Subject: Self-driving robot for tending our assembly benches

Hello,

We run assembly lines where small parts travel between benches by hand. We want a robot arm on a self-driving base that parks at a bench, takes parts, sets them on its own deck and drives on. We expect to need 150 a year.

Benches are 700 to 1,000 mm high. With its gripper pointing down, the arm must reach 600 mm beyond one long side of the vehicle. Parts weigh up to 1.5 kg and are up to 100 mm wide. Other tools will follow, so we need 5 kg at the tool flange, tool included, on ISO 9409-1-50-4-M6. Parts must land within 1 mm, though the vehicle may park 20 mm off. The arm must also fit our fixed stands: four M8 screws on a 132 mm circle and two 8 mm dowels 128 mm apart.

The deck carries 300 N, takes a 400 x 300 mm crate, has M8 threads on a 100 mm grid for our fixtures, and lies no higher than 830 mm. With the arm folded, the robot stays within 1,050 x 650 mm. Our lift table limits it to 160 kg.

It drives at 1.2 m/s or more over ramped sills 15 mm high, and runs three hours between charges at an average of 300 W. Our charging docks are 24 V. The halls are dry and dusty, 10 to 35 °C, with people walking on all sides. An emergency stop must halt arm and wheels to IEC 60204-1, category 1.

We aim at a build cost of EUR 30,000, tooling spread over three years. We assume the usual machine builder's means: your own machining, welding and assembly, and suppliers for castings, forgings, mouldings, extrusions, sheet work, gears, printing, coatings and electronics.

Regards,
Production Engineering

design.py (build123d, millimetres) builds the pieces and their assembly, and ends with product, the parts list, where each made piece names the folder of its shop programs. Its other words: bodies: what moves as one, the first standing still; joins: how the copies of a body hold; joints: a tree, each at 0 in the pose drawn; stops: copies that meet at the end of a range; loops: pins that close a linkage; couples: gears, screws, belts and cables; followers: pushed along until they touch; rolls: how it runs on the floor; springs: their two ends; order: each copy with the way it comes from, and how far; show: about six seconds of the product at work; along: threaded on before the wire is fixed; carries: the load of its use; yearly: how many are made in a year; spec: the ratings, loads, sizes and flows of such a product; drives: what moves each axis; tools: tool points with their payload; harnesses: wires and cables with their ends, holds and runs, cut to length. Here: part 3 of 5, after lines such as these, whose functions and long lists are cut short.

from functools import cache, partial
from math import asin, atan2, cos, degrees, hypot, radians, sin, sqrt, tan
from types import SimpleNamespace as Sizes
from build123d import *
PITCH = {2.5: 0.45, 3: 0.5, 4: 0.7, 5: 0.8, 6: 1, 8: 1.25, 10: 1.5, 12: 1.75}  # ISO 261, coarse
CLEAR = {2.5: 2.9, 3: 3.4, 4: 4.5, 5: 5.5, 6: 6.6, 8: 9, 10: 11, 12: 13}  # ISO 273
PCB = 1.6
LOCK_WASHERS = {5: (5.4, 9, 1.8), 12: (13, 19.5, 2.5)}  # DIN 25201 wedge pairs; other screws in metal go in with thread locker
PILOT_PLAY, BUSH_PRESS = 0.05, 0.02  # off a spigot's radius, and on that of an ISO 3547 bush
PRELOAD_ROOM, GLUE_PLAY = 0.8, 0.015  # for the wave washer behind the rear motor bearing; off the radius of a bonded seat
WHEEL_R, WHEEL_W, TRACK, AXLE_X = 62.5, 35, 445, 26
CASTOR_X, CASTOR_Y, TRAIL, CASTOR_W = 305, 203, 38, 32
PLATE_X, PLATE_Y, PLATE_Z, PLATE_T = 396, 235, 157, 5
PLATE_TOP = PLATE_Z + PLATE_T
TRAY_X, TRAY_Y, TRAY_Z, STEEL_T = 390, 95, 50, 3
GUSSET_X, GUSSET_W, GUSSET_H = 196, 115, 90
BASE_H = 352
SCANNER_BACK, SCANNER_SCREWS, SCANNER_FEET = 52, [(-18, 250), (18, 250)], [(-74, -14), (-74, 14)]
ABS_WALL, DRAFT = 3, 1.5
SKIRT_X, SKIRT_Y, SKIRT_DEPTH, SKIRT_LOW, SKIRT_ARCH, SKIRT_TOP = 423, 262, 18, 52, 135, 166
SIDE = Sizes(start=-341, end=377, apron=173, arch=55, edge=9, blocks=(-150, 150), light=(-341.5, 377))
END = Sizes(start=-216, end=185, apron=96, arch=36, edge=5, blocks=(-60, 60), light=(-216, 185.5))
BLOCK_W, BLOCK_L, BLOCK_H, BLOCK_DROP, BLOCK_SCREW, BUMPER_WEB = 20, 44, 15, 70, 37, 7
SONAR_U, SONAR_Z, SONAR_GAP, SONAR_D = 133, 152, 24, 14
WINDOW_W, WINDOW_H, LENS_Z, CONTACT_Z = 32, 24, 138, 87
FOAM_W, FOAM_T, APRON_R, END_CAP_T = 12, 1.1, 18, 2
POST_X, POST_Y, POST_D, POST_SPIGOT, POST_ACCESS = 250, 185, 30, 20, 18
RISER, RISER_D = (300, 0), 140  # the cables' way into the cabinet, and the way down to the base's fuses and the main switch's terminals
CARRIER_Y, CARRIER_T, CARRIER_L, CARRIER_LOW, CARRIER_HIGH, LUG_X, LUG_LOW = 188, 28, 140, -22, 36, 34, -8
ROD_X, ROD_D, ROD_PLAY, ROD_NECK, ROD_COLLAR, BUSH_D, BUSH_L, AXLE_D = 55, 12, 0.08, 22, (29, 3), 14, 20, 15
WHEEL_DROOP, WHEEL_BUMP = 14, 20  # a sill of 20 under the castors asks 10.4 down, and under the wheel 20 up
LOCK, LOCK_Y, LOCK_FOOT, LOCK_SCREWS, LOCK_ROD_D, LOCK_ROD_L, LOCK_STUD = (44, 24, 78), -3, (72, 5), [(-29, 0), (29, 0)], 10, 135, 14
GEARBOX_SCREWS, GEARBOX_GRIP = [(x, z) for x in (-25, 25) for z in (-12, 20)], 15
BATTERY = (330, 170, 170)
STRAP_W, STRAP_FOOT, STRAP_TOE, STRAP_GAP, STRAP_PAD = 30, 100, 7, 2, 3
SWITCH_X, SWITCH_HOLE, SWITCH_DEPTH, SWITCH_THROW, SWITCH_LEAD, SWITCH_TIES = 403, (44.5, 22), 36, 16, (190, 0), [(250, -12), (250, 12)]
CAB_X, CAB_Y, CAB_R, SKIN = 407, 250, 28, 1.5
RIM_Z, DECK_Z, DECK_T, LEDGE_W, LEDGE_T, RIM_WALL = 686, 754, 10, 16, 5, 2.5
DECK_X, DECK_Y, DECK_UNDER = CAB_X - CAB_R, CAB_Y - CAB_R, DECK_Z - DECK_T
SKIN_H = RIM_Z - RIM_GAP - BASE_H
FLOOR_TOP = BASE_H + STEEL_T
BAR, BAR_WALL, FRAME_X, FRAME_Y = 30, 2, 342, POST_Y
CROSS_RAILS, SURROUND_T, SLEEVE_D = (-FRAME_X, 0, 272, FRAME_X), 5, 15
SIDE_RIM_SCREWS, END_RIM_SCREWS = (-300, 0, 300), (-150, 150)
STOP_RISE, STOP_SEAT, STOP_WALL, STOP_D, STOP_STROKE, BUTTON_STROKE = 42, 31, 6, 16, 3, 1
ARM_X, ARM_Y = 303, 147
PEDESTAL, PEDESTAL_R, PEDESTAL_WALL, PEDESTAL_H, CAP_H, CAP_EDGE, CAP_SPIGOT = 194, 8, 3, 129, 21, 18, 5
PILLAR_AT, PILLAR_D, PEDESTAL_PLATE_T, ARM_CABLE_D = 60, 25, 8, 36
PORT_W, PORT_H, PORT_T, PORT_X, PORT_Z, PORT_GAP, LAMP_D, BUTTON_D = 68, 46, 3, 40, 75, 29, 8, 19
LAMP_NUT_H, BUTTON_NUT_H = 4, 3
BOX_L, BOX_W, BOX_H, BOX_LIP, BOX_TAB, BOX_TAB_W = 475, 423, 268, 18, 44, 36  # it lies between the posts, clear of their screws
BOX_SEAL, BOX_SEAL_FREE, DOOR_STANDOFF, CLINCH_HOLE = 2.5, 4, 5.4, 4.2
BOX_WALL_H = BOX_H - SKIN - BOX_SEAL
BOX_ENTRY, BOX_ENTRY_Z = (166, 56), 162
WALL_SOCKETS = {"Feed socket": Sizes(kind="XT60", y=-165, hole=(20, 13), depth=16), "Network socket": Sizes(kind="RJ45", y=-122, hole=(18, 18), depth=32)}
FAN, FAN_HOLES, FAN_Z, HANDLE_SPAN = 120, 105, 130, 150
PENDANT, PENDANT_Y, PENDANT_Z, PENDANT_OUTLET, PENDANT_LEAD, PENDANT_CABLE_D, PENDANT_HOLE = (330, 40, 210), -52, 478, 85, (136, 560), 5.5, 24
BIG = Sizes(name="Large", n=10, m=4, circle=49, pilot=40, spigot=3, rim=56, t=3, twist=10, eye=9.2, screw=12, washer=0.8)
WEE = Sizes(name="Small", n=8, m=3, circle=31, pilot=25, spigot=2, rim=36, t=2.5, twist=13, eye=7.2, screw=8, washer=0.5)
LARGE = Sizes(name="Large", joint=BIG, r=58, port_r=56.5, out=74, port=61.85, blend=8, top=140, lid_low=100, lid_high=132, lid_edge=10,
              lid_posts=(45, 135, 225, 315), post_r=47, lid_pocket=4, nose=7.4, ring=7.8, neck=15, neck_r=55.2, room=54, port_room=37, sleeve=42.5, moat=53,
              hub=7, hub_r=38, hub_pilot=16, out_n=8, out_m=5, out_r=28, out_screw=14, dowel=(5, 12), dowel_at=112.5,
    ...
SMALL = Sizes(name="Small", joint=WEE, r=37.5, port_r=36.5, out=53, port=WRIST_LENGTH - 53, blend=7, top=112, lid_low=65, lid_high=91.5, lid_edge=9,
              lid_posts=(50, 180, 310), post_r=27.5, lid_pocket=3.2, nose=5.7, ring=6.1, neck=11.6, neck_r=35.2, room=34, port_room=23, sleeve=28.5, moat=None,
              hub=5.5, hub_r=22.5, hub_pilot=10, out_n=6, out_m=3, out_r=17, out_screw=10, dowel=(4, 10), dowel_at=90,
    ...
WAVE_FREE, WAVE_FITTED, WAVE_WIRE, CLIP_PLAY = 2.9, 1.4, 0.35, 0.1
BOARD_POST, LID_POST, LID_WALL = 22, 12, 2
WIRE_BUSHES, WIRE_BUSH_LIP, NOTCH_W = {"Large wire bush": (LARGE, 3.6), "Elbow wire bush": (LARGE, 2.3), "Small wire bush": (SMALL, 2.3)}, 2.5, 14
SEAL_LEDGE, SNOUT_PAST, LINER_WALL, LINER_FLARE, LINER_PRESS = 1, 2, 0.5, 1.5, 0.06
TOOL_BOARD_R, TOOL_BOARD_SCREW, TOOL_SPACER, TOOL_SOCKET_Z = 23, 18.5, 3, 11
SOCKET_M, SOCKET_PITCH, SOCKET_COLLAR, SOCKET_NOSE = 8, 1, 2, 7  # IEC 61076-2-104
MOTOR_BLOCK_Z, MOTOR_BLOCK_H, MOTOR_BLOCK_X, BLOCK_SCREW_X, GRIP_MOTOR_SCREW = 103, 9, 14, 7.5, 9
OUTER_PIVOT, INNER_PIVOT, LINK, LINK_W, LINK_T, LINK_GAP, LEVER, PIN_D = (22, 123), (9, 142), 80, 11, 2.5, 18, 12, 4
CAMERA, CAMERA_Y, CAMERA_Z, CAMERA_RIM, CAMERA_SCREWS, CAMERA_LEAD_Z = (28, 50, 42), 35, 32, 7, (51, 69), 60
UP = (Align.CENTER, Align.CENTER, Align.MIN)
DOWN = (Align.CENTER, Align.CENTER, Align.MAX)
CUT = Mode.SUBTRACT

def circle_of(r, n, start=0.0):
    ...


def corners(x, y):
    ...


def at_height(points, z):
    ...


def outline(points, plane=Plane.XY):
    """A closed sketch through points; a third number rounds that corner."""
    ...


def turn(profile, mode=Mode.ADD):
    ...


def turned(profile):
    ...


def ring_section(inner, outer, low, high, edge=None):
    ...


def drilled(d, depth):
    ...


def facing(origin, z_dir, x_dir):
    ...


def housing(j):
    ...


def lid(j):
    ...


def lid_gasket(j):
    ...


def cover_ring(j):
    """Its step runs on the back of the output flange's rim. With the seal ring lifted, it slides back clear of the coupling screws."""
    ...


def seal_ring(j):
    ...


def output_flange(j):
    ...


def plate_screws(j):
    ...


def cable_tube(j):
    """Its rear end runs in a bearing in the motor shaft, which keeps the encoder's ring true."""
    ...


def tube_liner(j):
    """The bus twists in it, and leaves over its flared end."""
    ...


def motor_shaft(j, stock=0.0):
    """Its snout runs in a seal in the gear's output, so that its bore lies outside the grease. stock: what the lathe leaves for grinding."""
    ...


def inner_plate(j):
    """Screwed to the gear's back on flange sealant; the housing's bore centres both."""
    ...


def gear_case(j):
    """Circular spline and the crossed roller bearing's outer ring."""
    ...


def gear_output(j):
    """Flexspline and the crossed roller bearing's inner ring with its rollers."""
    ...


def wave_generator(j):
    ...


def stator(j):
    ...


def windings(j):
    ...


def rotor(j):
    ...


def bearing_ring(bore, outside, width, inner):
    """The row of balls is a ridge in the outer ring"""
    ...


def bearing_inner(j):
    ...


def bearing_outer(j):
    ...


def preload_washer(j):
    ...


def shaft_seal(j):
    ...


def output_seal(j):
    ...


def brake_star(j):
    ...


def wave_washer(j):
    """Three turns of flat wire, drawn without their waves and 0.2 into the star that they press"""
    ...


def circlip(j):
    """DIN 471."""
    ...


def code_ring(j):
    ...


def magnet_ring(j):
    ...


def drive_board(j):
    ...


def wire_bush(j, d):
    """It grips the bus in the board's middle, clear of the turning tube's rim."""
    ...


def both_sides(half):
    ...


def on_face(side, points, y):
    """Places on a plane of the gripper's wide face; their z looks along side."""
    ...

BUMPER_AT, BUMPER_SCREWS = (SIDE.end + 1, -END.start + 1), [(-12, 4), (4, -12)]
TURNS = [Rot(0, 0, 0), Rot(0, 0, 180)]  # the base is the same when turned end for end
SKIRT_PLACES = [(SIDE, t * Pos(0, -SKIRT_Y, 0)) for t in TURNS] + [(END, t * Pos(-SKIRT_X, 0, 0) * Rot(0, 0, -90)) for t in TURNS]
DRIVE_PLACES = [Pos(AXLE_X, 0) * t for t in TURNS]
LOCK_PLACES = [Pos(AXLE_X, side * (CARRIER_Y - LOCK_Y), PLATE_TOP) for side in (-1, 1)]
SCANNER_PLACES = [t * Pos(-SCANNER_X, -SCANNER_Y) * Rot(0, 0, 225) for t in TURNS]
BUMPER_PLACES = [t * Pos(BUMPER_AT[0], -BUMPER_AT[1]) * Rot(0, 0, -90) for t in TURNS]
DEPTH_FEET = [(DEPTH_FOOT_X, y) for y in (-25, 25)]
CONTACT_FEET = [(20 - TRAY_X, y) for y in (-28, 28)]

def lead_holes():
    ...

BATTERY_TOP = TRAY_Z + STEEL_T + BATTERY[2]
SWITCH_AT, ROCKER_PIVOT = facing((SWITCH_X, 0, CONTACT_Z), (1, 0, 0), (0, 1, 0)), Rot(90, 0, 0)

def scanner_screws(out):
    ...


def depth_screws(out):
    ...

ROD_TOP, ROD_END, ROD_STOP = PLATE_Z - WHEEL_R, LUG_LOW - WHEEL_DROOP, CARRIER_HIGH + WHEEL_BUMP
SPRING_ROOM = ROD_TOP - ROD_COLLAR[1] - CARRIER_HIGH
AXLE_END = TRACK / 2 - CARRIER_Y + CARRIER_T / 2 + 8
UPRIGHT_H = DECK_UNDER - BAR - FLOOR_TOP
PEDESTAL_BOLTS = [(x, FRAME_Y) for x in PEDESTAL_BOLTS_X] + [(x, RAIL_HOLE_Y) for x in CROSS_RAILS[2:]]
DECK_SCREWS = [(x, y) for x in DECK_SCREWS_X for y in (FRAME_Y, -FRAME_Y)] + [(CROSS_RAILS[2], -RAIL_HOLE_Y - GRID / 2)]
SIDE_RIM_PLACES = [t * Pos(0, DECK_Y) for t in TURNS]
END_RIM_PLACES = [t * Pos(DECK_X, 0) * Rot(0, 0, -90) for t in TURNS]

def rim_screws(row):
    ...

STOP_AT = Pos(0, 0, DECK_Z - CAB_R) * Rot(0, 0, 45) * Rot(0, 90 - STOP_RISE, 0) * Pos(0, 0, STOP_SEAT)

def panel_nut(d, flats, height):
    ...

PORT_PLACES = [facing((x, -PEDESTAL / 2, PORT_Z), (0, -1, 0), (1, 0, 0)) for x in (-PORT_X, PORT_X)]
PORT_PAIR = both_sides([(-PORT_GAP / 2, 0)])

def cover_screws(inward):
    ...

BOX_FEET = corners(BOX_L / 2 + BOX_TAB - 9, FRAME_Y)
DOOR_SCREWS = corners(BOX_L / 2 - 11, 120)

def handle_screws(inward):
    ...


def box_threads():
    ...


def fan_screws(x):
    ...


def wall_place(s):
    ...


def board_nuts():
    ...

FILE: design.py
def make_box_handle():
    half = HANDLE_SPAN / 2
    with BuildPart() as piece:
        extrude(outline(both_sides([(half - 30, -18, 5), (half - 14, 0), (half + 12, 0), (half + 12, -13, 3), (half - 6, -13), (half - 22, -29, 8)])), 11, both=True)
        with Locations(on_face(1, both_sides([(half, 0)]), 0)):
            drilled(5, 10.5)
    return piece.part


def make_fan():
    # Frame and rotor are drawn as one
    with BuildPart() as piece:
        with BuildSketch(Plane.YZ.offset(-SKIN)):
            with Locations((0, FAN_Z)):
                RectangleRounded(FAN, FAN, 6)
                Circle(FAN / 2 - 3, mode=CUT)
                Circle(22)
                with PolarLocations(39, 7):
                    Rectangle(38, 14)
        extrude(amount=-25)
        with Locations(fan_screws(-SKIN)):
            drilled(4, 12)
    return piece.part


# ======== Electronic units and boards
SOCKET_MOUTHS = {"XT60": (16, 8.6), "XT90": (21.5, 10.5), "RJ45": (14, 13.5), "USB-A": (13, 6), **{f"Micro-Fit 2x{n}": (3 * n + 1.4, 7.4) for n in range(1, 7)}}
FLANGE_T, SOCKET_H = 3, 3


def unit(name, size, place, m, **sockets):
    """A flanged case with sockets (kind, x, y) in its top."""
    return Sizes(name=name, size=size, place=place, m=m, sockets=sockets)


BATTERY_UNIT = unit("Battery", BATTERY, Pos(0, 0, TRAY_Z + STEEL_T), None, out=("XT90", 140, 0), charge=("XT60", -140, -60), data=("Micro-Fit 2x2", 140, 40))
COMPUTER = unit("Base computer", (115, 130, 48), Pos(-275, 0, PLATE_TOP), 4, power=("Micro-Fit 2x2", 35, 10), motors=("USB-A", 35, -25), lan=("RJ45", 35, 45), camera=("USB-A", -20, 50))
MOTOR_CONTROLLER = unit("Motor controller", (150, 56, 32), Pos(0, -147, PLATE_TOP), 4, power=("XT90", 56, 15), near=("XT60", 42, -3), near_sense=("Micro-Fit 2x3", 42, -19),
                        far=("XT60", -22, 15), far_sense=("Micro-Fit 2x3", -48, 15), usb=("USB-A", -38, -14), speed=("Micro-Fit 2x4", 22, 15))
SAFETY_CONTROLLER = unit("Safety controller", (100, 70, 50), Pos(145, 140, PLATE_TOP), 4, power=("Micro-Fit 2x5", 36, -22), stops=("Micro-Fit 2x6", 10, -22),
                         speed=("Micro-Fit 2x4", -14, -22), front=("Micro-Fit 2x4", -35, -22), rear=("Micro-Fit 2x4", 35, 20), arm=("Micro-Fit 2x4", 5, 20), lan=("RJ45", -30, 20))
ROUTER = unit("Router", (100, 56, 28), Pos(5, 147, PLATE_TOP), 4, power=("Micro-Fit 2x1", 38, -16), computer=("RJ45", -35, 12), front=("RJ45", -20, -12), arm=("RJ45", 8, -12),
              safety=("RJ45", 30, 12), rear=("RJ45", -2, 12))
CONVERTER = unit("Converter", (215, 115, 50), Pos(-60, -116, SKIN), 3, feed=("XT60", 85, 20), out=("XT60", 40, 40))
ARM_COMPUTER = unit("Arm computer", (170, 170, 55), Pos(-100, 45, SKIN), 3, link=("Micro-Fit 2x3", 65, 50), lan=("RJ45", 65, -70))
BRAKE_RESISTOR = unit("Brake resistor", (66, 46, 26), Pos(110, 130, SKIN), 3)
BASE_UNITS, BOX_UNITS = (COMPUTER, MOTOR_CONTROLLER, SAFETY_CONTROLLER, ROUTER), (CONVERTER, ARM_COMPUTER, BRAKE_RESISTOR)
POWER_BOARD = Sizes(size=(110, 190), place=Pos(275, 0, PLATE_TOP + LID_POST),  # plugs: x, y and turn, from J1 on
                    plugs=[(-32, -8, -90), (-26.5, -78, -90), (21, 28, 90), (-44, 58, -90), (-30, 80, -90), (-12, 80, -90),
                           (22, -84, -90), (8, 80, -90), (-44, 40, 0), (47, -14, 0), (-47, -40, 0), (-30, 50, -90), (47, -40, 0), (47, 40, 0),
                           (-44, 22, 0), (38, -78, -90), (26, 82, -90)])
SAFETY_BOARD = Sizes(size=(190, 154), place=facing((-SKIN - LID_POST, 0, BOX_ENTRY_Z - 32), (-1, 0, 0), (0, -1, 0)),  # on the cable end
                     plugs=[(72, -8, 90), (-58, 20, -90), (-20, 60, -90), (-44, 60, -90), (28, 43, -90), (-62, 43, -90), (-30, 43, -90), (22, 20, -90), (-16, 20, -90), (-78, -22, 180),
                            (1, 43, -90)])


def unit_feet(u):
    return corners(u.size[0] / 2 + 6, u.size[1] / 2 - 8)[::1 if u.size[1] > 100 else 2]


def board_holes(b):
    return corners(b.size[0] / 2 - 5, b.size[1] / 2 - 5) + circle_of(min(b.size) / 2 - 5, 2, 90 * (b.size[0] > b.size[1]))


def unit_case(u):
    length, width, height = u.size
    with BuildPart() as piece:
        Box(length, width, height, align=UP)
        fillet(piece.edges().filter_by(Axis.Z), 4)
        if u.m:
            Box(length + 24, width, FLANGE_T, align=UP)
            with Locations(at_height(unit_feet(u), FLANGE_T)):
                drilled(CLEAR[u.m], FLANGE_T)
            with Locations((0, 0, 8)), GridLocations(10, width, int(length / 10) - 2, 2):  # cooling ribs
                Box(5, 5, height, align=UP, mode=CUT)
        for kind, x, y in u.sockets.values():
            with Locations((x, y, height + SOCKET_H)):
                Box(*(side + 3 for side in SOCKET_MOUTHS[kind]), SOCKET_H, align=DOWN)
                Box(*SOCKET_MOUTHS[kind], SOCKET_H - 1, align=DOWN, mode=CUT)
    return piece.part


def plain_board(b):
    with BuildPart() as piece:
        with BuildSketch():
            RectangleRounded(*b.size, 3)
            with Locations(board_holes(b)):
                Circle(1.6, mode=CUT)
        extrude(amount=PCB)
    return piece.part


def make_power_board():
    return plain_board(POWER_BOARD)


def make_safety_board():
    return plain_board(SAFETY_BOARD)


# ======== Standard parts
def socket_screw(m, head, top, length):
    with BuildPart() as piece:
        turn([(0, -length), (m / 2, -length), *head, (0, top)])
        with BuildSketch(Plane.XY.offset(top)):
            RegularPolygon(0.33 * m, 6, major_radius=False)
        extrude(amount=-0.4 * m, mode=CUT)
    return piece.part


def iso4762(m, length):
    r = {2.5: 2.25, 3: 2.75, 4: 3.5, 5: 4.25, 6: 5, 8: 6.5, 10: 8, 12: 9}[m]
    return socket_screw(m, [(m / 2, 0), (r, 0), (r, m, m / 10)], m, length)


def iso7380(m, length):
    return socket_screw(m, [(m / 2, 0), (0.95 * m, 0), (0.95 * m, 0.1 * m), (0.75 * m, 0.37 * m), (0.45 * m, 0.55 * m)], 0.55 * m, length)


def iso10642(m, length):
    return socket_screw(m, [(m / 2, -0.62 * m), (1.12 * m, 0)], 0, length)


def iso4026(m, length):
    return socket_screw(m, [(m / 2, 0)], 0, length)


def tapping(d, length):
    return socket_screw(d, [(d / 2, 0), (0.95 * d, 0), (0.95 * d, 0.45 * d), (0.6 * d, 0.8 * d)], 0.8 * d, length)


def dowel(d, length):
    return turned([(0, 0), (d / 2, 0, 0.4), (d / 2, length, 0.4), (0, length)])


def coupling_screw(c):
    """ISO 4017 with a captive washer."""
    with BuildPart() as piece:
        turn([(0, c.washer - c.screw), (c.m / 2, c.washer - c.screw), (c.m / 2, 0), (c.m + 0.25, 0), (c.m + 0.25, c.washer), (0, c.washer)])
        with BuildSketch(Plane.XY.offset(c.washer)):
            RegularPolygon({3: 2.75, 4: 3.5}[c.m], 6, major_radius=False)
        extrude(amount={3: 2, 4: 2.8}[c.m])
    return piece.part


def standoff(length):
    with BuildPart() as piece:
        with BuildSketch():
            RegularPolygon(2.75, 6, major_radius=False)
        extrude(amount=length)
        Cylinder(1.5, 5, align=DOWN)
        with Locations((0, 0, length)):
            drilled(3, 7)
    return piece.part


def lock_washer(m):
    bore, outside, t = LOCK_WASHERS[m]
    return turned(ring_section(bore / 2, outside / 2, 0, t))


def make_clinch_nut():
    return turned([(1.5, -0.9), (CLINCH_HOLE / 2, -0.9), (CLINCH_HOLE / 2, 0), (3.15, 0), (3.15, 1.5), (1.5, 1.5)])


def make_door_standoff():
    return turned(ring_section(1.5, DOOR_STANDOFF / 2, 0, SKIN + BOX_SEAL))  # it holds by a hexagon head that sinks into the sheet


def make_lock_nut():
    with BuildPart() as piece:
        with BuildSketch():
            RegularPolygon(6.5, 6, major_radius=False)
        extrude(amount=6.8)
        Cylinder(6, 9.2, align=UP)
        Hole(4)
    return piece.part


def make_board_spacer():
    return turned(ring_section(1.35, 2.5, 0, TOOL_SPACER))

def make_pivot_bush():
    return turned(ring_section(PIN_D / 2 + 0.02, 2.75 + BUSH_PRESS, 0, 4))


# ======== Pieces that come in several sizes
def make_large_housing():
    return housing(LARGE)


def make_small_housing():
    return housing(SMALL)


def make_large_lid():
    return lid(LARGE)


def make_small_lid():
    return lid(SMALL)


def make_large_lid_gasket():
    return lid_gasket(LARGE)


def make_small_lid_gasket():
    return lid_gasket(SMALL)


def make_large_cover_ring():
    return cover_ring(LARGE)


def make_small_cover_ring():
    return cover_ring(SMALL)


def make_large_seal_ring():
    return seal_ring(LARGE)


def make_small_seal_ring():
    return seal_ring(SMALL)


def make_large_output_flange():
    return output_flange(LARGE)


def make_small_output_flange():
    return output_flange(SMALL)


def make_large_cable_tube():
    return cable_tube(LARGE)


def make_small_cable_tube():
    return cable_tube(SMALL)


def make_large_motor_shaft():
    return motor_shaft(LARGE)


def make_small_motor_shaft():
    return motor_shaft(SMALL)


def make_large_inner_plate():
    return inner_plate(LARGE)


def make_small_inner_plate():
    return inner_plate(SMALL)


def make_large_gear_case():
    return gear_case(LARGE)


def make_small_gear_case():
    return gear_case(SMALL)


def make_large_gear_output():
    return gear_output(LARGE)


def make_small_gear_output():
    return gear_output(SMALL)


def make_large_wave_generator():
    return wave_generator(LARGE)


def make_small_wave_generator():
    return wave_generator(SMALL)


def make_large_stator():
    return stator(LARGE)


def make_small_stator():
    return stator(SMALL)


def make_large_windings():
    return windings(LARGE)


def make_small_windings():
    return windings(SMALL)


def make_large_rotor():
    return rotor(LARGE)


def make_small_rotor():
    return rotor(SMALL)


def make_large_bearing_inner():
    return bearing_inner(LARGE)


def make_small_bearing_inner():
    return bearing_inner(SMALL)


def make_large_bearing_outer():
    return bearing_outer(LARGE)


def make_small_bearing_outer():
    return bearing_outer(SMALL)


def make_large_preload_washer():
    return preload_washer(LARGE)


def make_small_preload_washer():
    return preload_washer(SMALL)


def make_large_tube_bearing_inner():
    return bearing_ring(*LARGE.tube_race, True)


def make_small_tube_bearing_inner():
    return bearing_ring(*SMALL.tube_race, True)


def make_large_tube_bearing_outer():
    return bearing_ring(*LARGE.tube_race, False)


def make_small_tube_bearing_outer():
    return bearing_ring(*SMALL.tube_race, False)


def make_large_shaft_seal():
    return shaft_seal(LARGE)


def make_small_shaft_seal():
    return shaft_seal(SMALL)


def make_large_output_seal():
    return output_seal(LARGE)


def make_small_output_seal():
    return output_seal(SMALL)


def make_large_tube_liner():
    return tube_liner(LARGE)


def make_small_tube_liner():
    return tube_liner(SMALL)


def make_large_brake_star():
    return brake_star(LARGE)


def make_small_brake_star():
    return brake_star(SMALL)


def make_large_wave_washer():
    return wave_washer(LARGE)


def make_small_wave_washer():
    return wave_washer(SMALL)


def make_large_circlip():
    return circlip(LARGE)


def make_small_circlip():
    return circlip(SMALL)


def make_large_code_ring():
    return code_ring(LARGE)


def make_small_code_ring():
    return code_ring(SMALL)


def make_large_magnet_ring():
    return magnet_ring(LARGE)


def make_small_magnet_ring():
    return magnet_ring(SMALL)


def make_large_drive_board():
    return drive_board(LARGE)


def make_small_drive_board():
    return drive_board(SMALL)


def make_large_wire_bush():
    return wire_bush(*WIRE_BUSHES["Large wire bush"])


def make_elbow_wire_bush():
    return wire_bush(*WIRE_BUSHES["Elbow wire bush"])


def make_small_wire_bush():
    return wire_bush(*WIRE_BUSHES["Small wire bush"])


def make_large_coupling_screw():
    return coupling_screw(BIG)


def make_small_coupling_screw():
    return coupling_screw(WEE)


def make_long_standoff():
    return standoff(BOARD_POST)


def make_short_standoff():
    return standoff(LID_POST)


def make_button_nut():
    return panel_nut(BUTTON_D, 22, BUTTON_NUT_H)


def make_lamp_nut():
    return panel_nut(LAMP_D, 13, LAMP_NUT_H)


def make_lock_washer_m5():
    return lock_washer(5)


def make_lock_washer_m12():
    return lock_washer(12)


def make_lid_screw():
    return iso7380(3, 8)


def make_battery():
    return unit_case(BATTERY_UNIT)


def make_base_computer():
    return unit_case(COMPUTER)


def make_motor_controller():
    return unit_case(MOTOR_CONTROLLER)


def make_safety_controller():
    return unit_case(SAFETY_CONTROLLER)


def make_router():
    return unit_case(ROUTER)


def make_converter():
    return unit_case(CONVERTER)


def make_brake_resistor():
    return unit_case(BRAKE_RESISTOR)


def make_arm_computer():
    return unit_case(ARM_COMPUTER)


# ======== The list of pieces
AL, CAST, STEEL, SHEET = "aluminium 6061-T6", "aluminium A356", "mild steel S235", "steel DC01"
ARM_GREY, LID_BLUE, DARK, CABINET_GREY, BASE_GREY, RIM_GREY = "#848488 paint", "#7aa5ba plastic", "#202023 plastic", "#bcbcc4 paint", "#b0b0b2 plastic", "#5b5b5e paint"
PIECES = {}


def made(material, finish, *names, **more):
    for name in names:
        PIECES[name] = {"folder": name.lower().replace(" ", "_"), "material": material, "finish": finish, **more}


def bought(name, what, material, finish, grams, **more):
    PIECES[name] = {"bought": what, "material": material, "finish": finish, "grams": grams, **more}


def threads(d, places, depth, male=False, pitch=None):
    """Threads that run from each place along its -z."""
    return [{"male": male, "d": d, "pitch": pitch or PITCH[d], "from": point(p), "to": point(p, 0, 0, -depth)} for p in places]


def point(place, x=0, y=0, z=0):
    return [round(v, 4) for v in (place * Pos(x, y, z)).position]


def way(place, x=0, y=0, z=1):
    return [round(v, 6) for v in (place * Pos(x, y, z)).position - place.position]


FLIP = Rot(180, 0, 0)
for j, gear, motor, bearing, grams in ((LARGE, 25, "76 x 24, bore 34, 1.8 N m rated", "thin section bearing 30 x 42 x 7, radial, clearance C3, 2.9 kN", (690, 480, 140, 230, 190, 250, 24, 4)),
                                       (SMALL, 14, "50 x 14, bore 20, 0.42 N m rated", "thin section bearing 17 x 26 x 5, radial, clearance C3, 2.2 kN", (215, 125, 35, 70, 60, 58, 8, 1.4))):
    size = j.name + " "
    made(CAST, ARM_GREY, size + "housing")
    made("PP", LID_BLUE, size + "lid")
    made("foam", "#5f8294 rubber", size + "lid gasket")
    made("PTFE", DARK, size + "cover ring")
    made("rubber NBR", "#7c7c80 rubber", size + "seal ring")
    made("aluminium 7075-T6", "aluminium", size + "output flange")
    made(AL, "aluminium", size + "cable tube", size + "inner plate")
    made("alloy steel 42CrMo4", "steel", size + "motor shaft")
    made("steel C45", "blackened steel", size + "brake star")
    made("FR4", "green", size + "drive board")
    reducer, motor = f"strain wave reducer, size {gear}, 101 to 1, hollow, with crossed roller output bearing", f"frameless torque motor {motor}, 48 V, 3100 rpm"
    bought(size + "gear case", reducer, "alloy steel", "grey steel", grams[0], threads=threads(3, [Pos(*p, j.gear_end) for p in plate_screws(j)], 6))
    bought(size + "gear output", reducer, "bearing steel", "bright steel", grams[1], threads=threads(j.out_m, [Pos(*p, j.hub) * FLIP for p in circle_of(j.out_r, j.out_n)], 2 * j.out_m))
    bought(size + "wave generator", reducer, "bearing steel", "bright steel", grams[2])
    bought(size + "stator", motor, "laminated silicon steel", "steel", grams[3])
    bought(size + "windings", motor, "copper, potted", "copper", grams[4])
    bought(size + "rotor", motor, "steel ring with neodymium magnets", "nickel", grams[5])
    for ring, share in (("inner", 0.25), ("outer", 0.75)):  # the balls count with the outer ring
        bought(f"{size}bearing {ring}", bearing, "bearing steel", "bright steel", share * grams[6])
        bought(f"{size}tube bearing {ring}", f"thin section bearing {2 * j.tube_race[0]:g} x {2 * j.tube_race[1]:g} x {j.tube_race[2]}, radial, greased, sealed on both sides", "bearing steel", "bright steel", share * grams[7])
    bought(size + "preload washer", f"bearing preload wave washer {2 * j.seal:g} x {2 * j.race - 0.4:g} x 0.3, 2.3 high when free, {j.preload} N at {PRELOAD_ROOM}", "spring steel", "blackened steel", 0.5, flexible=True)
    bought(size + "shaft seal", f"shaft seal {2 * j.journal:g} x {2 * j.seal:g} x {j.seal_w}", "rubber NBR", "black rubber", 2)
    bought(size + "output seal", f"shaft seal {2 * j.snout:g} x {2 * j.hub_pilot:g} x {j.seal_w}", "rubber NBR", "black rubber", 1.5)
    bought(size + "tube liner", f"PTFE sleeve {2 * (j.tube_bore - LINER_WALL):g} x {2 * j.tube_bore:g}, flared at one end", "PTFE", "white plastic", round(j.tube_bore * j.floor / 125, 1))
    bought(size + "wave washer", f"nested wave spring {2 * j.end + 0.4:g} x {2 * j.washer[0]:g}, three turns, {WAVE_FREE} high when free, {j.washer[1]} N at {WAVE_FITTED}",
           "spring steel", "blackened steel", j.end / 5, flexible=True)
    bought(size + "circlip", f"shaft circlip DIN 471 {2 * j.end} x {j.clip[1]}", "spring steel", "blackened steel", j.end * j.clip[1] / 7, flexible=True)
    bought(size + "code ring", f"optical encoder ring {2 * j.code}, bore {2 * j.end}", "aluminium", "chrome", 4)
    bought(size + "magnet ring", f"magnetic encoder ring {2 * j.code}, bore {2 * j.tube_race[0]:g}, absolute 18 bit", "steel", "dark grey plastic", 10)
    bought(size + "coupling screw", f"hexagon screw M{j.joint.m} x {j.joint.screw} with captive washer, ISO 10644", "steel", "zinc steel", j.joint.m / 2 - 0.5,
           threads=threads(j.joint.m, [Pos()], j.joint.screw - j.joint.washer, male=True))
made("alloy steel 42CrMo4", "steel", "Brake pin")
made("spring steel", "steel", "Brake spring", "Wheel spring")
made(CAST, ARM_GREY, "Elbow")
made(AL, ARM_GREY, "Wrist collar")
made(AL, "polished aluminium", "Foot", "Upper collar", "Elbow collar", "Upper tube", "Forearm tube", "Tool flange", "Adapter")
made(AL, "aluminium", "Reader bracket", "Gripper bracket", "Front shell", "Rear shell", "Motor block", "Camera bracket", "Wheel carrier")
made("aluminium 7075-T6", "aluminium", "Finger tip", "Outer link", "Inner link")
made("rubber NBR", "black rubber", "Upper band", "Elbow band", "Wrist band")
made("phosphor bronze", "bronze", "Gripper nut")
made("PA12", DARK, "Link cover", "Corner bumper", "Cable horn")
made("TPU", "black rubber", "Finger pad")
made("FR4", "green", "Tool board", "Gripper board", "Power board", "Safety board")
made("ABS", BASE_GREY, "Top shell", "Side skirt", "End skirt", "Skirt block")
made("acrylic", "#58f2ff plastic", "Side light", "End light")
made("acrylic", "white plastic", "Docking lens")
made("acrylic", DARK, "Light cap")
made(STEEL, "black paint", "Chassis plate", "Battery tray", "Gusset", "Switch bracket")
made(STEEL, "zinc steel", "Scanner bracket", "Depth camera bracket", "Battery strap", "Pedestal plate")
made("free-cutting steel 11SMnPb30", "zinc steel", "Base post", "Pillar")
made("stainless steel 303", "stainless steel", "Guide rod")
made(SHEET, CABINET_GREY, "Side panel", "Front panel", "Rear panel", "Corner post")
made(SHEET, RIM_GREY, "Pendant holder")
made(STEEL, CABINET_GREY, "Side surround", "End surround", "Cabinet floor", "Upright", "Long rail", "Cross rail", "Bearer")
made(AL, "#98989a paint", "Deck")
made("aluminium 6063-T6", RIM_GREY, "Side rim", "End rim")
made("PA12", "#525255 plastic", "Rim corner", "Stop corner")
made("aluminium 6063-T6", CABINET_GREY, "Pedestal cover")
made(AL, RIM_GREY, "Pedestal cap", "Lamp plate", "Button plate")
made(SHEET, "#8c8c8e paint", "Control box", "Box fan end", "Box cable end", "Box door")
made("foam", "black rubber", "Door seal")

SOLENOID, CASTOR, GEARMOTOR = "push solenoid 48 V 1.5 W, stroke 2.5, with foot", "swivel castor 125 x 32, bolt hole M12, 100 kg", "right-angle DC gear motor 24 V 8 A, 145 W, 230 rpm, 6 N m, with encoder and power-off brake"
SPINDLE, DRIVE_WHEEL, STOP = "DC gear motor 24 V 0.6 A, 420 rpm unloaded, 0.23 N m, with encoder and lead screw M6 x 1", "polyurethane drive wheel 125 x 35, keyed bore 15", "latching emergency stop switch 16 mm, two break contacts, 24 V 1 A"
BUTTON = "push button switch 19 mm with return spring, 24 V 1 A"
ROD_LOCK = "spring-applied linear brake with rod 10, holds 1500 N both ways, released by 24 V 8 W, with a contact that shuts when locked, with leads"
bought("Solenoid", SOLENOID, "zinc steel", "zinc steel", 9)
bought("Solenoid plunger", SOLENOID, "steel", "steel", 1)
bought("Motor reader", "optical encoder reader 3.3 V, with leads", "plastic", "black plastic", 2)
bought("Output reader", "magnetic encoder reader 3.3 V, absolute, BiSS Safety frames with checksum and life counter, with leads", "plastic", "black plastic", 2)
bought("Tool socket", "M8 panel socket, 8 pins, 30 V 1.5 A, with leads", "brass", "nickel", 6,
       threads=threads(SOCKET_M, [Pos()], 5, True, SOCKET_PITCH) + threads(SOCKET_M, [Pos(0, 0, SOCKET_COLLAR + SOCKET_NOSE)], SOCKET_NOSE, True, SOCKET_PITCH))
bought("Socket cap", "knurled dust cap M8 x 1", "brass", "nickel", 3, threads=threads(SOCKET_M, [FLIP], SOCKET_NOSE + 0.6, pitch=SOCKET_PITCH))
bought("Tool contact", "sealed contact socket for spring pins, 4 poles, 30 V 2 A, with a locating peg, with leads", "plastic", "black plastic", 1.5)
bought("Gripper contact", "spring pin plug, 4 poles, 30 V 2 A, stroke 1.5, with a polarising lug, with leads", "plastic", "black plastic", 6)
bought("Gripper motor", SPINDLE, "steel", "steel", 70, threads=threads(3, [Pos(p) for p in circle_of(GRIP_MOTOR_SCREW, 2, 90)], 6))
bought("Gripper spindle", SPINDLE, "stainless steel", "bright steel", 10, threads=threads(6, [Pos(0, 0, 31)], 26, male=True))
bought("Pivot bush", "wrapped plain bush 4 x 5.5 x 4", "bronze", "bronze", 0.4)
bought("Camera", "marker camera 24 V 2 W, RS-485, with leads", "aluminium", "#48484b paint", 90, threads=threads(3, on_face(1, [(0, z) for z in CAMERA_SCREWS], -CAMERA_Y), 7))
bought("Scanner", "safety laser scanner 270 degrees, 24 V 8 W, four switched fields, range data by Ethernet", "plastic", "black plastic", 1200, threads=threads(5, scanner_screws(0), 10))
bought("Depth camera", "stereo depth camera, USB 5 V 2 W", "aluminium", "#16243a plastic", 180, threads=threads(5, depth_screws(0), 10))
bought("Sonar", "ultrasonic sensor pair 24 V 0.3 W, NPN output, with leads", "ABS", "aluminium", 10)
bought("Charging contact", "charging contact block 30 V 15 A, with leads", "plastic", "#16243a plastic", 150, threads=threads(4, [Pos(*p, TRAY_Z + STEEL_T) * FLIP for p in CONTACT_FEET], 8))
bought("Side led tape", "LED tape 24 V 6 W, 10 wide, self-adhesive", "polyimide", "white plastic", 15)
bought("End led tape", "LED tape 24 V 4 W, 10 wide, self-adhesive", "polyimide", "white plastic", 9)
for name, s, grams in (("Side foam tape", SIDE, 7), ("End foam tape", END, 4)):
    bought(name, f"double-sided foam tape {FOAM_W} x {FOAM_T}, {s.end - s.start - 20} long", "foam", "grey rubber", grams)
bought("Wheel gearmotor", GEARMOTOR, "aluminium", "black paint", 3000, threads=threads(6, [Pos(p) for p in GEARBOX_SCREWS], 13))
bought("Wheel axle", GEARMOTOR, "steel", "bright steel", 220, threads=threads(5, [Pos(0, 0, AXLE_END - 0.2)], 12.8))
bought("Drive wheel", DRIVE_WHEEL, "aluminium", "#1d1f27 paint", 380)
bought("Drive tyre", DRIVE_WHEEL, "polyurethane", "#38383c plastic", 180)
bought("Castor head", CASTOR, "steel", "blackened steel", 220, threads=threads(12, [Pos()], 21))
bought("Castor fork", CASTOR, "steel", "#2c303c paint", 450)
bought("Castor wheel", CASTOR, "nylon", "#1d1f27 plastic", 170)
bought("Castor tyre", CASTOR, "polyurethane", "#38383c plastic", 160)
bought("Suspension lock", ROD_LOCK, "steel", "zinc steel", 480)
bought("Suspension lock rod", ROD_LOCK, "hardened steel", "bright steel", 88, threads=threads(8, [Pos()], LOCK_STUD, male=True))
bought("Guide bush", "wrapped plain bush 12 x 14 x 20", "bronze", "bronze", 6)
bought("Rod washer", "large washer 8.4 x 24 x 2, ISO 7093", "steel", "zinc steel", 6)
bought("End washer", "large washer 5.4 x 20 x 2", "steel", "zinc steel", 4.5)
bought("Battery", "lithium battery 24 V 50 Ah with protection board, thermistor, 60 A fuse, a charging socket behind a diode and 15 A fuse, "
                  "a coulomb-counting gauge on RS-485, and a contact that shuts while it charges", "plastic", "#24303f plastic", 14000)
bought("Base computer", "fanless computer 24 V 30 W with inertial sensor", "aluminium", "dark grey paint", 900)
bought("Motor controller", "two-channel motor controller 24 V, 2 x 25 A peak, with a separate logic supply, brake outputs, two stop inputs and encoder outputs", "aluminium", "blue paint", 420)
bought("Safety controller", "two-channel safety controller 24 V 3 W, with speed inputs, monitored reset, contact feedback and delayed outputs", "plastic", "yellow plastic", 320)
bought("Router", "wireless router 24 V 5 W, five ports", "plastic", "white plastic", 160)
bought("Converter", "two-way DC-DC converter 24 V to 48 V, 600 W", "aluminium", "aluminium", 1500)
bought("Brake resistor", "brake resistor 4.7 ohm in an aluminium case, 500 J a pulse, with leads", "aluminium", "aluminium", 130)
bought("Feed socket", "snap-in XT60 panel socket 60 V 30 A, with solder cups", "nylon", "yellow plastic", 9)
bought("Network socket", "snap-in RJ45 panel coupler", "plastic", "black plastic", 10)
for name, (j, d) in WIRE_BUSHES.items():
    bought(name, f"split rubber cable bush for a hole of {2 * j.board_hole:g}, gripping {d}", "rubber", "black rubber", j.board_hole / 10)
bought("Arm computer", "arm control computer 48 V 25 W, RS-485 and Ethernet", "steel", "zinc steel", 1500)
bought("Fan", "fan 48 V 3 W, 120 x 25, with filter mat", "plastic", "black plastic", 160, threads=threads(4, fan_screws(-SKIN), 12))
bought("Box handle", "bridge handle, 150 centres", "nylon", "black plastic", 60, threads=threads(5, on_face(1, both_sides([(HANDLE_SPAN / 2, 0)]), 0), 10.5))
bought("Pendant", "teach pendant 48 V 12 W, 12-inch touch screen, with stop button and cable", "plastic", "#666a6e plastic", 1500)
bought("Entry grommet", "rubber edge grommet for a cut-out of {} x {}".format(*BOX_ENTRY), "rubber", "black rubber", 11)
bought("Plate grommet", "rubber grommet for a hole of 28", "rubber", "black rubber", 3)
bought("Tie mount", "self-adhesive cable tie mount 16 x 16", "nylon", "white plastic", 0.6)
bought("Riser grommet", f"rubber grommet for a hole of {RISER_D}", "rubber", "black rubber", 14)
bought("Pendant grommet", f"split strain relief grommet for a hole of {PENDANT_HOLE}, gripping {PENDANT_CABLE_D}", "rubber", "black rubber", 5)
bought("Stop button", STOP, "plastic", "black plastic", 12, threads=threads(STOP_D, [Pos()], 12, True, 1))
bought("Stop mushroom", STOP, "plastic", "#b3161c plastic", 5)
bought("Push button", BUTTON, "stainless steel", "stainless steel", 14, threads=threads(BUTTON_D, [Pos()], 20, True, 1))
bought("Push button cap", BUTTON, "plastic", "black plastic", 1)
bought("Pilot lamp", "LED pilot lamp 8 mm, 24 V 0.3 W, threaded brass body", "brass", "#dceeff plastic", 4, threads=threads(LAMP_D, [Pos()], 20, True, 1))
bought("Stop nut", "slotted panel nut M16 x 1", "brass", "nickel", 2.3, threads=threads(STOP_D, [Pos()], 4, pitch=1))
bought("Button nut", "hexagon panel nut M19 x 1", "brass", "nickel", 3, threads=threads(BUTTON_D, [FLIP], BUTTON_NUT_H, pitch=1))
for name, length in (("Long standoff", BOARD_POST), ("Short standoff", LID_POST)):
    bought(name, f"male-female hexagon standoff M3 x {length} + 5, 5.5 across flats", "brass", "brass", length / 5, threads=threads(3, [Pos()], 5, True) + threads(3, [Pos(0, 0, length)], 7))
bought("Rivet nut", "flush blind rivet nut M5, knurled, for a hole of 7", "steel", "zinc steel", 1.6, threads=threads(5, [Pos()], 11))
bought("Camera grommet", "rubber cable bush for a hole of 8", "rubber", "black rubber", 0.2)
bought("Bolt sleeve", "spacer sleeve 8.4 x 15 x 30", "steel", "zinc steel", 28)
bought("Board spacer", f"spacer sleeve 2.7 x 5 x {TOOL_SPACER}", "nylon", "white plastic", 0.1)
for m, grams in ((5, 0.6), (12, 3)):
    bought(f"Lock washer M{m}", "wedge lock washer pair {} x {} x {}".format(*LOCK_WASHERS[m]), "steel", "zinc steel", grams)
bought("Lid screw", "button head sealing screw M3 x 8, with a seal under its head", "stainless steel", "blackened steel", 0.6, threads=threads(3, [Pos()], 8, male=True))
bought("Door standoff", "self-clinching standoff M3 x 4, barrel 5.4", "steel", "zinc steel", 0.5, threads=threads(3, [FLIP], SKIN + BOX_SEAL))
bought("Battery pad", "self-adhesive foam pad 150 x 30 x 3", "foam", "black rubber", 2)
for name, finish, grams in (("Main switch", "black plastic", 30), ("Main switch rocker", "#b3161c plastic", 3)):
    bought(name, "rocker switch and thermal circuit breaker 50 V 40 A, screw terminals, snap-in for 44.5 x 22", "plastic", finish, grams)
PIECES.update({"Lock nut": {"bought": "ISO7040 M8"}, "Lamp nut": {"bought": "ISO4035 M8x1"}, "Clinch nut": {"bought": "CLINCH M3"}})
STANDARDS = {"Cap screw": "ISO4762", "Button screw": "ISO7380", "Sunk screw": "ISO10642", "Grease plug": "ISO4026", "Blanking screw": "ISO4026", "Tapping screw": "TAPPING", "Dowel": "ISO2338"}

# ======== Places, bodies, joints and the order of assembly
PLACES, BODIES, JOINS, JOINTS, STOPS, LOOPS, COUPLES, FOLLOWERS, SPRINGS, DRIVES, ORDER, WHEELS = {}, {"base": []}, [], [], [], [], [], [], [], [], [], []
HOME = Pos()


def copy(name, body, place):
    kind, _, size = name.rpartition(" ")
    if kind in STANDARDS:
        PIECES[name] = {"bought": f"{STANDARDS[kind]} {size}", "finish": "steel" if kind == "Dowel" else "blackened steel"}
    PLACES.setdefault(name, []).append(place)
    BODIES.setdefault(body, []).append(f"{name}-{len(PLACES[name])}")
    return BODIES[body][-1]


def step(steps, names, direction, travel, **more):
    steps.append({"put": list(names), "from": list(direction), "travel": travel, **more})


def put(steps, name, body, places, direction=(0, 0, 1), travel=40, join=(), **more):
    """Copies that come to their places from direction; join names the copies that hold them, and how."""
    names = [copy(name, body, place) for place in (places if isinstance(places, list) else [places])]
    JOINS.extend([own, other, join[-1]] for own in names for other in join[:-1])
    step(steps, names, direction, travel, **more)
    return names if isinstance(places, list) else names[0]


def screw(steps, name, body, places, travel=30):
    return put(steps, name, body, places, way(places[0]), travel)


def locked_screw(steps, m, length, body, places):
    screw(steps, f"Lock washer M{m}", body, places)
    screw(steps, f"Cap screw M{m}x{length}", body, [p * Pos(0, 0, LOCK_WASHERS[m][2]) for p in places])


def group(steps, name):
    steps.append({"group": name, "steps": []})
    return steps[-1]["steps"]


def joint(name, kind, on, moves, place, **more):
    JOINTS.append({"name": name, "type": kind, "on": on, "moves": moves, "at": point(place), "axis": way(place), **more})


def above(points, z, place=HOME):
    return [place * Pos(x, y, z) for x, y in points]


def below(points, z, place=HOME):
    return [p * FLIP for p in above(points, z, place)]


def spring(steps, name, place, length, lower, upper):
    coil = put(steps, name, lower, place, way(place), length + 25)
    SPRINGS.append({"copy": coil, "from": [lower, point(place)], "to": [upper, point(place, 0, 0, length)]})


def build_chassis():
    plate = put(ORDER, "Chassis plate", "base", Pos(0, 0, PLATE_Z))
    tray = put(ORDER, "Battery tray", "base", HOME, (0, 0, -1), join=(plate, "weld"))
    for x, side in corners(GUSSET_X, 1):
        put(ORDER, "Gusset", "base", facing((x - side * STEEL_T / 2, side * TRAY_Y, PLATE_Z), (side, 0, 0), (0, side, 0)), (0, side, -1), join=(plate, tray, "weld"))
    bracket = put(ORDER, "Switch bracket", "base", HOME, (1, 0, 0), 60, join=(tray, "weld"))
    put(ORDER, "Tie mount", "base", above(SWITCH_TIES, TRAY_Z + STEEL_T), (1, 0, 0.5), 200, (tray, "glue"))
    switch = [copy("Main switch", "base", SWITCH_AT), copy("Main switch rocker", "main switch", SWITCH_AT)]
    step(ORDER, switch, (1, 0, 0), 65)
    JOINS.append([switch[0], bracket, "snap"])
    joint("main switch", "hinge", "base", "main switch", SWITCH_AT * ROCKER_PIVOT, range=[0, SWITCH_THROW], holds_by=switch)
    put(ORDER, "Plate grommet", "base", above(lead_holes(), PLATE_Z), join=(plate, "snap"))
    put(ORDER, "Base post", "base", above(corners(POST_X, POST_Y), PLATE_TOP))
    screw(ORDER, "Cap screw M10x20", "base", below(corners(POST_X, POST_Y), PLATE_Z))
    for k, place in enumerate(above(corners(CASTOR_X, CASTOR_Y), PLATE_Z), 1):
        fork, wheel, axle = f"castor {k}", f"castor wheel {k}", place * Pos(TRAIL, 0, WHEEL_R - PLATE_Z) * Rot(-90, 0, 0)
        parts = [copy("Castor head", "base", place), copy("Castor fork", fork, place), copy("Castor wheel", wheel, axle), copy("Castor tyre", wheel, axle)]
        step(ORDER, parts, (0, 0, -1), 130)
        joint(fork, "hinge", "base", fork, place)
        joint(wheel, "hinge", fork, wheel, axle)
        WHEELS.append([wheel, parts[-1]])
    locked_screw(ORDER, 12, 20, "base", above(corners(CASTOR_X, CASTOR_Y), PLATE_TOP))


def build_wheel_drive(side, turned_by, lock_at):
    body, wheel, place = f"{side} carrier", f"{side} wheel", turned_by * Pos(0, -CARRIER_Y, WHEEL_R)
    face, outward = place * Pos(0, CARRIER_T / 2) * Rot(90, 0, 0), way(place, 0, -1, 0)
    guides = above(both_sides([(ROD_X, 0)]), 0, place)
    steps = group(ORDER, body)
    carrier = put(steps, "Wheel carrier", body, place)
    for z, sense in ((LUG_LOW + 1, -1), (CARRIER_HIGH - 1 - BUSH_L, 1)):
        put(steps, "Guide bush", body, [g * Pos(0, 0, z) for g in guides], (0, 0, sense), join=(carrier, "press"))
    motor = [copy("Wheel gearmotor", body, face), copy("Wheel axle", wheel, face)]
    step(steps, motor, way(place, 0, 1, 0), 60)
    screw(steps, "Cap screw M6x25", body, above(GEARBOX_SCREWS, GEARBOX_GRIP, face))
    parts = [copy(name, wheel, face * Pos(0, 0, AXLE_END - 8)) for name in ("Drive wheel", "Drive tyre")]
    step(steps, parts, outward, 40)
    put(steps, "End washer", wheel, face * Pos(0, 0, AXLE_END), outward)
    locked_screw(steps, 5, 12, wheel, [face * Pos(0, 0, AXLE_END + 2)])
    for g in guides:
        spring(steps, "Wheel spring", g * Pos(0, 0, CARRIER_HIGH), SPRING_ROOM, body, "base")
    rods = put(steps, "Guide rod", "base", guides, travel=130)
    washers = put(steps, "End washer", "base", [g * Pos(0, 0, ROD_END - 2) for g in guides], (0, 0, -1))
    locked_screw(steps, 5, 12, "base", [g * Pos(0, 0, ROD_END - 2) * FLIP for g in guides])
    step(ORDER, ["@" + body], (0, 0, -1), 140)
    put(ORDER, "Rod washer", "base", [g * Pos(0, 0, ROD_TOP + PLATE_T) for g in guides])
    screw(ORDER, "Cap screw M8x20", "base", [g * Pos(0, 0, ROD_TOP + PLATE_T + 2) for g in guides])  # tightened with the carrier on, which lines the rods up
    lock = [copy("Suspension lock", "base", lock_at), copy("Suspension lock rod", body, place * Pos(0, LOCK_Y, CARRIER_HIGH))]
    step(ORDER, lock, (0, 0, 1), 90)
    screw(ORDER, "Cap screw M5x10", "base", above(LOCK_SCREWS, LOCK_FOOT[1], lock_at))
    joint(f"{side} suspension", "slide", "base", body, guides[0], range=[-WHEEL_DROOP, WHEEL_BUMP], holds_by=lock)  # below 0 it follows a dip in the floor
    joint(wheel, "hinge", body, wheel, Pos(face.position) * Rot(-90, 0, 0))
    STOPS.extend({"joint": f"{side} suspension", "at": end, "between": [carrier, other]} for end, other in ((-WHEEL_DROOP, washers[0]), (WHEEL_BUMP, rods[0])))
    DRIVES.append({"joint": wheel, "by": motor, "rated": 6, "peak": 18, "speed": 1375, "brake": True})
    WHEELS.append([wheel, parts[-1]])


def mount_electronics(steps, units, name, board, screws, floor=HOME, wall=HOME):
    for u in units:
        put(steps, u.name, "base", floor * u.place)
        screw(steps, screws, "base", above(unit_feet(u), FLANGE_T, floor * u.place))
    screw(steps, "Short standoff", "base", above(board_holes(board), -LID_POST, wall * board.place))
    put(steps, name, "base", wall * board.place, way(wall * board.place))
    names = [copy("Button screw M3x8", "base", place) for place in above(board_holes(board), PCB, wall * board.place)]
    steps.append({"put": names, "path": [way(wall * board.place, z=55), [0, 0, BOX_H]]})


def light_place(place):
    """On a skirt's upper wall, which leans by its draft."""
    return place * Pos(0, 0, SKIRT_TOP + FOAM_T - SKIRT_DEPTH * tan(radians(2 * DRAFT))) * Rot(2 * DRAFT, 0, 0)

def build_base():
    build_chassis()
    for drive in zip(("left", "right"), DRIVE_PLACES, LOCK_PLACES):
        build_wheel_drive(*drive)
    put(ORDER, "Charging contact", "base", HOME, (-1, 0, 0), 60)
    screw(ORDER, "Cap screw M4x8", "base", below(CONTACT_FEET, TRAY_Z))
    battery = put(ORDER, "Battery", "base", BATTERY_UNIT.place, travel=320)
    put(ORDER, "Battery pad", "base", Pos(0, 0, BATTERY_TOP), join=(battery, "glue"))
    put(ORDER, "Battery strap", "base", HOME, travel=80)
    screw(ORDER, "Cap screw M5x10", "base", above([(0, STRAP_FOOT), (0, -STRAP_FOOT)], PLATE_TOP + SKIN))
    for k, place in enumerate(SCANNER_PLACES, 1):
        put(ORDER, "Scanner bracket", "base", place)
        screw(ORDER, "Button screw M5x8", "base", above(SCANNER_FEET, PLATE_TOP + STEEL_T, place))
        put(ORDER, "Scanner", "base", place, travel=130)
        screw(ORDER, "Cap screw M5x10", "base", [place * p for p in scanner_screws(STEEL_T)])
    put(ORDER, "Depth camera bracket", "base", HOME)
    screw(ORDER, "Cap screw M5x10", "base", above(DEPTH_FEET, PLATE_TOP + STEEL_T))
    put(ORDER, "Depth camera", "base", HOME, (-1, 0, 0))
    screw(ORDER, "Cap screw M5x10", "base", depth_screws(STEEL_T))
    mount_electronics(ORDER, BASE_UNITS, "Power board", POWER_BOARD, "Cap screw M4x8")
    for place in BUMPER_PLACES:
        put(ORDER, "Corner bumper", "base", place)
        screw(ORDER, "Cap screw M5x12", "base", above(BUMPER_SCREWS, PLATE_TOP + BUMPER_WEB, place))
    for k, (s, place) in enumerate(SKIRT_PLACES, 1):
        kind, face, inward = "Side" if s is SIDE else "End", place * Rot(90, 0, 0), way(place, 0, 1, 0)
        steps = group(ORDER, f"skirt {k}")
        cover = put(steps, f"{kind} skirt", "base", face)
        put(steps, "Skirt block", "base", above([(u, ABS_WALL) for u in s.blocks], PLATE_Z, place), inward, join=(cover, "glue"))
        if s is END:
            put(steps, "Docking lens", "base", face * Pos(0, LENS_Z, -ABS_WALL - 3), inward, join=(cover, "glue"))
            put(steps, "Sonar", "base", above(both_sides([(SONAR_U, SONAR_Z)]), -ABS_WALL, face), inward, join=(cover, "glue"))
        step(ORDER, [f"@skirt {k}"], way(face), 60)
        screw(ORDER, "Tapping screw 4.2x16", "base", above([(u, BLOCK_SCREW) for u in s.blocks], PLATE_TOP, place))
        steps = group(ORDER, f"light {k}")
        light = put(steps, f"{kind} light", "base", light_place(place))
        put(steps, f"{kind} foam tape", "base", light_place(place), (0, 0, -1), join=(light, cover, "glue"))
        put(steps, f"{kind} led tape", "base", light_place(place), inward, join=(light, "glue"))
        u, sense = (s.light[0] - END_CAP_T, -1) if s is SIDE else (s.light[1], 1)
        put(steps, "Light cap", "base", light_place(place) * Plane.YZ.offset(u).location, way(place, sense, 0, 0), join=(light, "glue"))
        step(ORDER, [f"@light {k}"], way(face), 60)


BOX_AT = Pos(0, 0, FLOOR_TOP + BAR)
FAN_END_AT, CABLE_END_AT = (BOX_AT * t * Pos(BOX_L / 2, 0) for t in reversed(TURNS))
SIDE_FACES = [t * Pos(0, SKIN - CAB_Y, BASE_H) * Rot(90, 0, 0) for t in TURNS]
END_FACES = [t * Pos(SKIN - CAB_X, 0, BASE_H) * Rot(0, 0, -90) * Rot(90, 0, 0) for t in TURNS]
STOP_CORNERS = [t * Pos(DECK_X, -DECK_Y) * Rot(0, 0, -90) for t in TURNS]
PEDESTAL_AT = Pos(ARM_X, ARM_Y, DECK_Z)
HOLDER_AT = Pos(CAB_X, PENDANT_Y, PENDANT_Z - SKIN)


def screw_inside(name, places, lift):
    """These come in through a side doorway and the room behind the control box."""
    for place in places:
        x, y, z = point(place, 0, 0, lift)
        ORDER.append({"put": [copy(name, "base", place)], "path": [way(place, z=lift), [BOX_L / 2 + BOX_TAB - x, -y, 0], [0, 0, BASE_H + SKIN_H / 2 - z], [0, -CAB_Y - 50, 0]]})


def button(steps, name, parts, seat, stroke, latches=False):
    case, cap = copy(parts[0], "base", seat), copy(parts[1], name, seat)
    step(steps, [case, cap], way(seat), 30)
    joint(name, "slide", "base", name, seat, range=[-stroke, 0], holds_by=[case, cap] if latches else "hand")  # a push button returns by its own spring
    STOPS.extend({"joint": name, "at": end, "between": [cap, case]} for end in (-stroke, 0))


def build_cabinet():
    steps = group(ORDER, "cabinet frame")
    floor, rail_z = put(steps, "Cabinet floor", "base", Pos(0, 0, BASE_H)), DECK_UNDER - BAR / 2
    rails, bearers = [], []
    for y in (FRAME_Y, -FRAME_Y):
        uprights = put(steps, "Upright", "base", [Pos(x, y, FLOOR_TOP + UPRIGHT_H / 2) * Rot(0, 90, 0) for x in (FRAME_X, -FRAME_X)], join=(floor, "weld"))
        bearers.append(put(steps, "Bearer", "base", Pos(0, y, FLOOR_TOP + BAR / 2), (0, y / FRAME_Y, 0), 90, join=(floor, *uprights, "weld")))
        rails.append(put(steps, "Long rail", "base", Pos(0, y, rail_z), join=(*uprights, "weld")))
    put(steps, "Cross rail", "base", [Pos(x, 0, rail_z) * Rot(0, 0, 90) for x in CROSS_RAILS], join=(*rails, "weld"))
    sides, ends = ([put(steps, name, "base", f * Pos(0, 0, -SURROUND_T), way(f), join=(floor, "weld")) for f in faces] for name, faces in (("Side surround", SIDE_FACES), ("End surround", END_FACES)))
    for (x, y), turned_by in zip(corners(1, 1), (HOME, Rot(0, 180, 0), Rot(0, 0, 180), FLIP)):
        put(steps, "Corner post", "base", Pos(0, 0, BASE_H + SKIN_H / 2) * turned_by, (x, y, 0), join=(sides[y > 0], ends[x > 0], "weld"))
    for bearer, feet in zip(bearers, (BOX_FEET[:2], BOX_FEET[2:])):
        put(steps, "Rivet nut", "base", above(feet, 0, BOX_AT), join=(bearer, "crimp"))
    put(steps, "Riser grommet", "base", Pos(*RISER, BASE_H), join=(floor, "snap"))
    step(ORDER, ["@cabinet frame"], (0, 0, 1), 40)
    screw_inside("Cap screw M10x20", above(corners(POST_X, POST_Y), FLOOR_TOP + BAR_WALL), 70)

    steps = group(ORDER, "control box")
    case = put(steps, "Control box", "base", BOX_AT)
    fan_end = put(steps, "Box fan end", "base", FAN_END_AT, (-1, 0, 0), join=(case, "weld"))
    end = put(steps, "Box cable end", "base", CABLE_END_AT, (1, 0, 0), join=(case, "weld"))
    put(steps, "Clinch nut", "base", below(box_threads(), 0, BOX_AT), (0, 0, -1), join=(case, "press"))
    for x, y in DOOR_SCREWS:
        put(steps, "Door standoff", "base", BOX_AT * Pos(x, y, BOX_WALL_H - SKIN), (0, 0, -1), 20, (end if x > 0 else fan_end, "press"))
    put(steps, "Clinch nut", "base", [CABLE_END_AT * p for p in board_nuts()], (1, 0, 0), join=(end, "press"))
    for name, s in WALL_SOCKETS.items():
        put(steps, name, "base", CABLE_END_AT * wall_place(s), (1, 0, 0), join=(end, "snap"))
    put(steps, "Entry grommet", "base", CABLE_END_AT, (1, 0, 0), join=(end, "snap"))
    put(steps, "Box handle", "base", BOX_AT * Pos(0, -BOX_W / 2, BOX_H / 2), (0, -1, 0))
    screw(steps, "Cap screw M5x10", "base", [BOX_AT * p for p in handle_screws(SKIN)])
    put(steps, "Fan", "base", FAN_END_AT, (1, 0, 0))
    screw(steps, "Cap screw M4x8", "base", [FAN_END_AT * p for p in fan_screws(0)])
    mount_electronics(steps, BOX_UNITS, "Safety board", SAFETY_BOARD, "Button screw M3x8", BOX_AT, CABLE_END_AT)
    for name, z in (("Door seal", BOX_WALL_H - (BOX_SEAL_FREE - BOX_SEAL) / 2), ("Box door", BOX_H - SKIN)):  # it is wired and shut on the bench
        put(steps, name, "base", BOX_AT * Pos(0, 0, z))
    screw(steps, "Button screw M3x8", "base", above(DOOR_SCREWS, BOX_H, BOX_AT))
    ORDER.append({"put": ["@control box"], "path": [[0, 0, 5], [0, -500, 0]]})
    for place in above(BOX_FEET, SKIN, BOX_AT):
        ORDER.append({"put": [copy("Cap screw M5x10", "base", place)], "path": [[0, 0, 30], [0, place.position.Y, 0]]})

    steps = group(ORDER, "deck")
    put(steps, "Deck", "base", Pos(0, 0, DECK_UNDER))
    for place in SIDE_RIM_PLACES:
        put(steps, "Side rim", "base", place, way(place, 0, 1, 0))
        screw(steps, "Cap screw M5x10", "base", below(rim_screws(SIDE_RIM_SCREWS), DECK_UNDER - LEDGE_T, place))
    for k, (t, place, corner) in enumerate(zip(TURNS, END_RIM_PLACES, STOP_CORNERS), 1):
        aside = group(steps, f"end rim {k}")
        cap, seat = put(aside, "Stop corner", "base", corner), corner * STOP_AT
        button(aside, f"stop button {k}", ("Stop button", "Stop mushroom"), seat, STOP_STROKE, latches=True)
        put(aside, "Stop nut", "base", seat * Pos(0, 0, -STOP_WALL), way(seat, z=-1), 25)
        end = put(aside, "End rim", "base", place, way(t, 0, 1, 0), join=(cap, "glue"))
        put(aside, "Rim corner", "base", t * Pos(DECK_X, DECK_Y), way(t, 0, 1, 0), join=(end, "glue"))
        step(steps, [f"@end rim {k}"], way(t, 1, 0, 0), 40)
        screw(steps, "Cap screw M5x10", "base", below(rim_screws(END_RIM_SCREWS), DECK_UNDER - LEDGE_T, place))
    step(ORDER, ["@deck"], (0, 0, 1), 80)
    screw_inside("Cap screw M5x8", below(DECK_SCREWS, DECK_UNDER - BAR_WALL), 45)

    steps = group(ORDER, "pedestal core")
    put(steps, "Pedestal plate", "base", PEDESTAL_AT)
    put(steps, "Pillar", "base", above(corners(PILLAR_AT, PILLAR_AT), PEDESTAL_PLATE_T, PEDESTAL_AT))
    screw(steps, "Sunk screw M8x20", "base", below(corners(PILLAR_AT, PILLAR_AT), 0, PEDESTAL_AT))
    step(ORDER, ["@pedestal core"], (0, 0, 1), 40)
    screw(ORDER, "Cap screw M8x60", "base", above(PEDESTAL_BOLTS, DECK_Z + PEDESTAL_PLATE_T), 70)
    screw_inside("Bolt sleeve", below(PEDESTAL_BOLTS, DECK_UNDER - BAR_WALL), 50)
    screw_inside("Lock nut", below(PEDESTAL_BOLTS, DECK_UNDER - BAR_WALL - BAR), 30)
    steps = group(ORDER, "pedestal cover")
    put(steps, "Pedestal cover", "base", PEDESTAL_AT)
    for place, kind, nut in zip(PORT_PLACES, ("Lamp", "Button"), (LAMP_NUT_H, BUTTON_NUT_H)):
        put(steps, f"{kind} plate", "base", PEDESTAL_AT * place, (0, -1, 0))
        for seat, use in zip(above(PORT_PAIR, PORT_T, PEDESTAL_AT * place), ("reset", "start")):
            if kind == "Lamp":
                screw(steps, "Pilot lamp", "base", [seat])
            else:
                button(steps, use + " button", ("Push button", "Push button cap"), seat, BUTTON_STROKE)
            put(steps, f"{kind} nut", "base", seat * Pos(0, 0, -PORT_T - PEDESTAL_WALL - nut), (0, 1, 0), 20)
    step(ORDER, ["@pedestal cover"], (0, 0, 1), 140)
    for place in cover_screws(0):
        screw(ORDER, "Button screw M3x8", "base", [PEDESTAL_AT * place])
    put(ORDER, "Pedestal cap", "base", PEDESTAL_AT * Pos(0, 0, PEDESTAL_H))
    screw(ORDER, "Cap screw M8x30", "base", above(corners(PILLAR_AT, PILLAR_AT), PEDESTAL_H + CAP_H - 9, PEDESTAL_AT), 45)
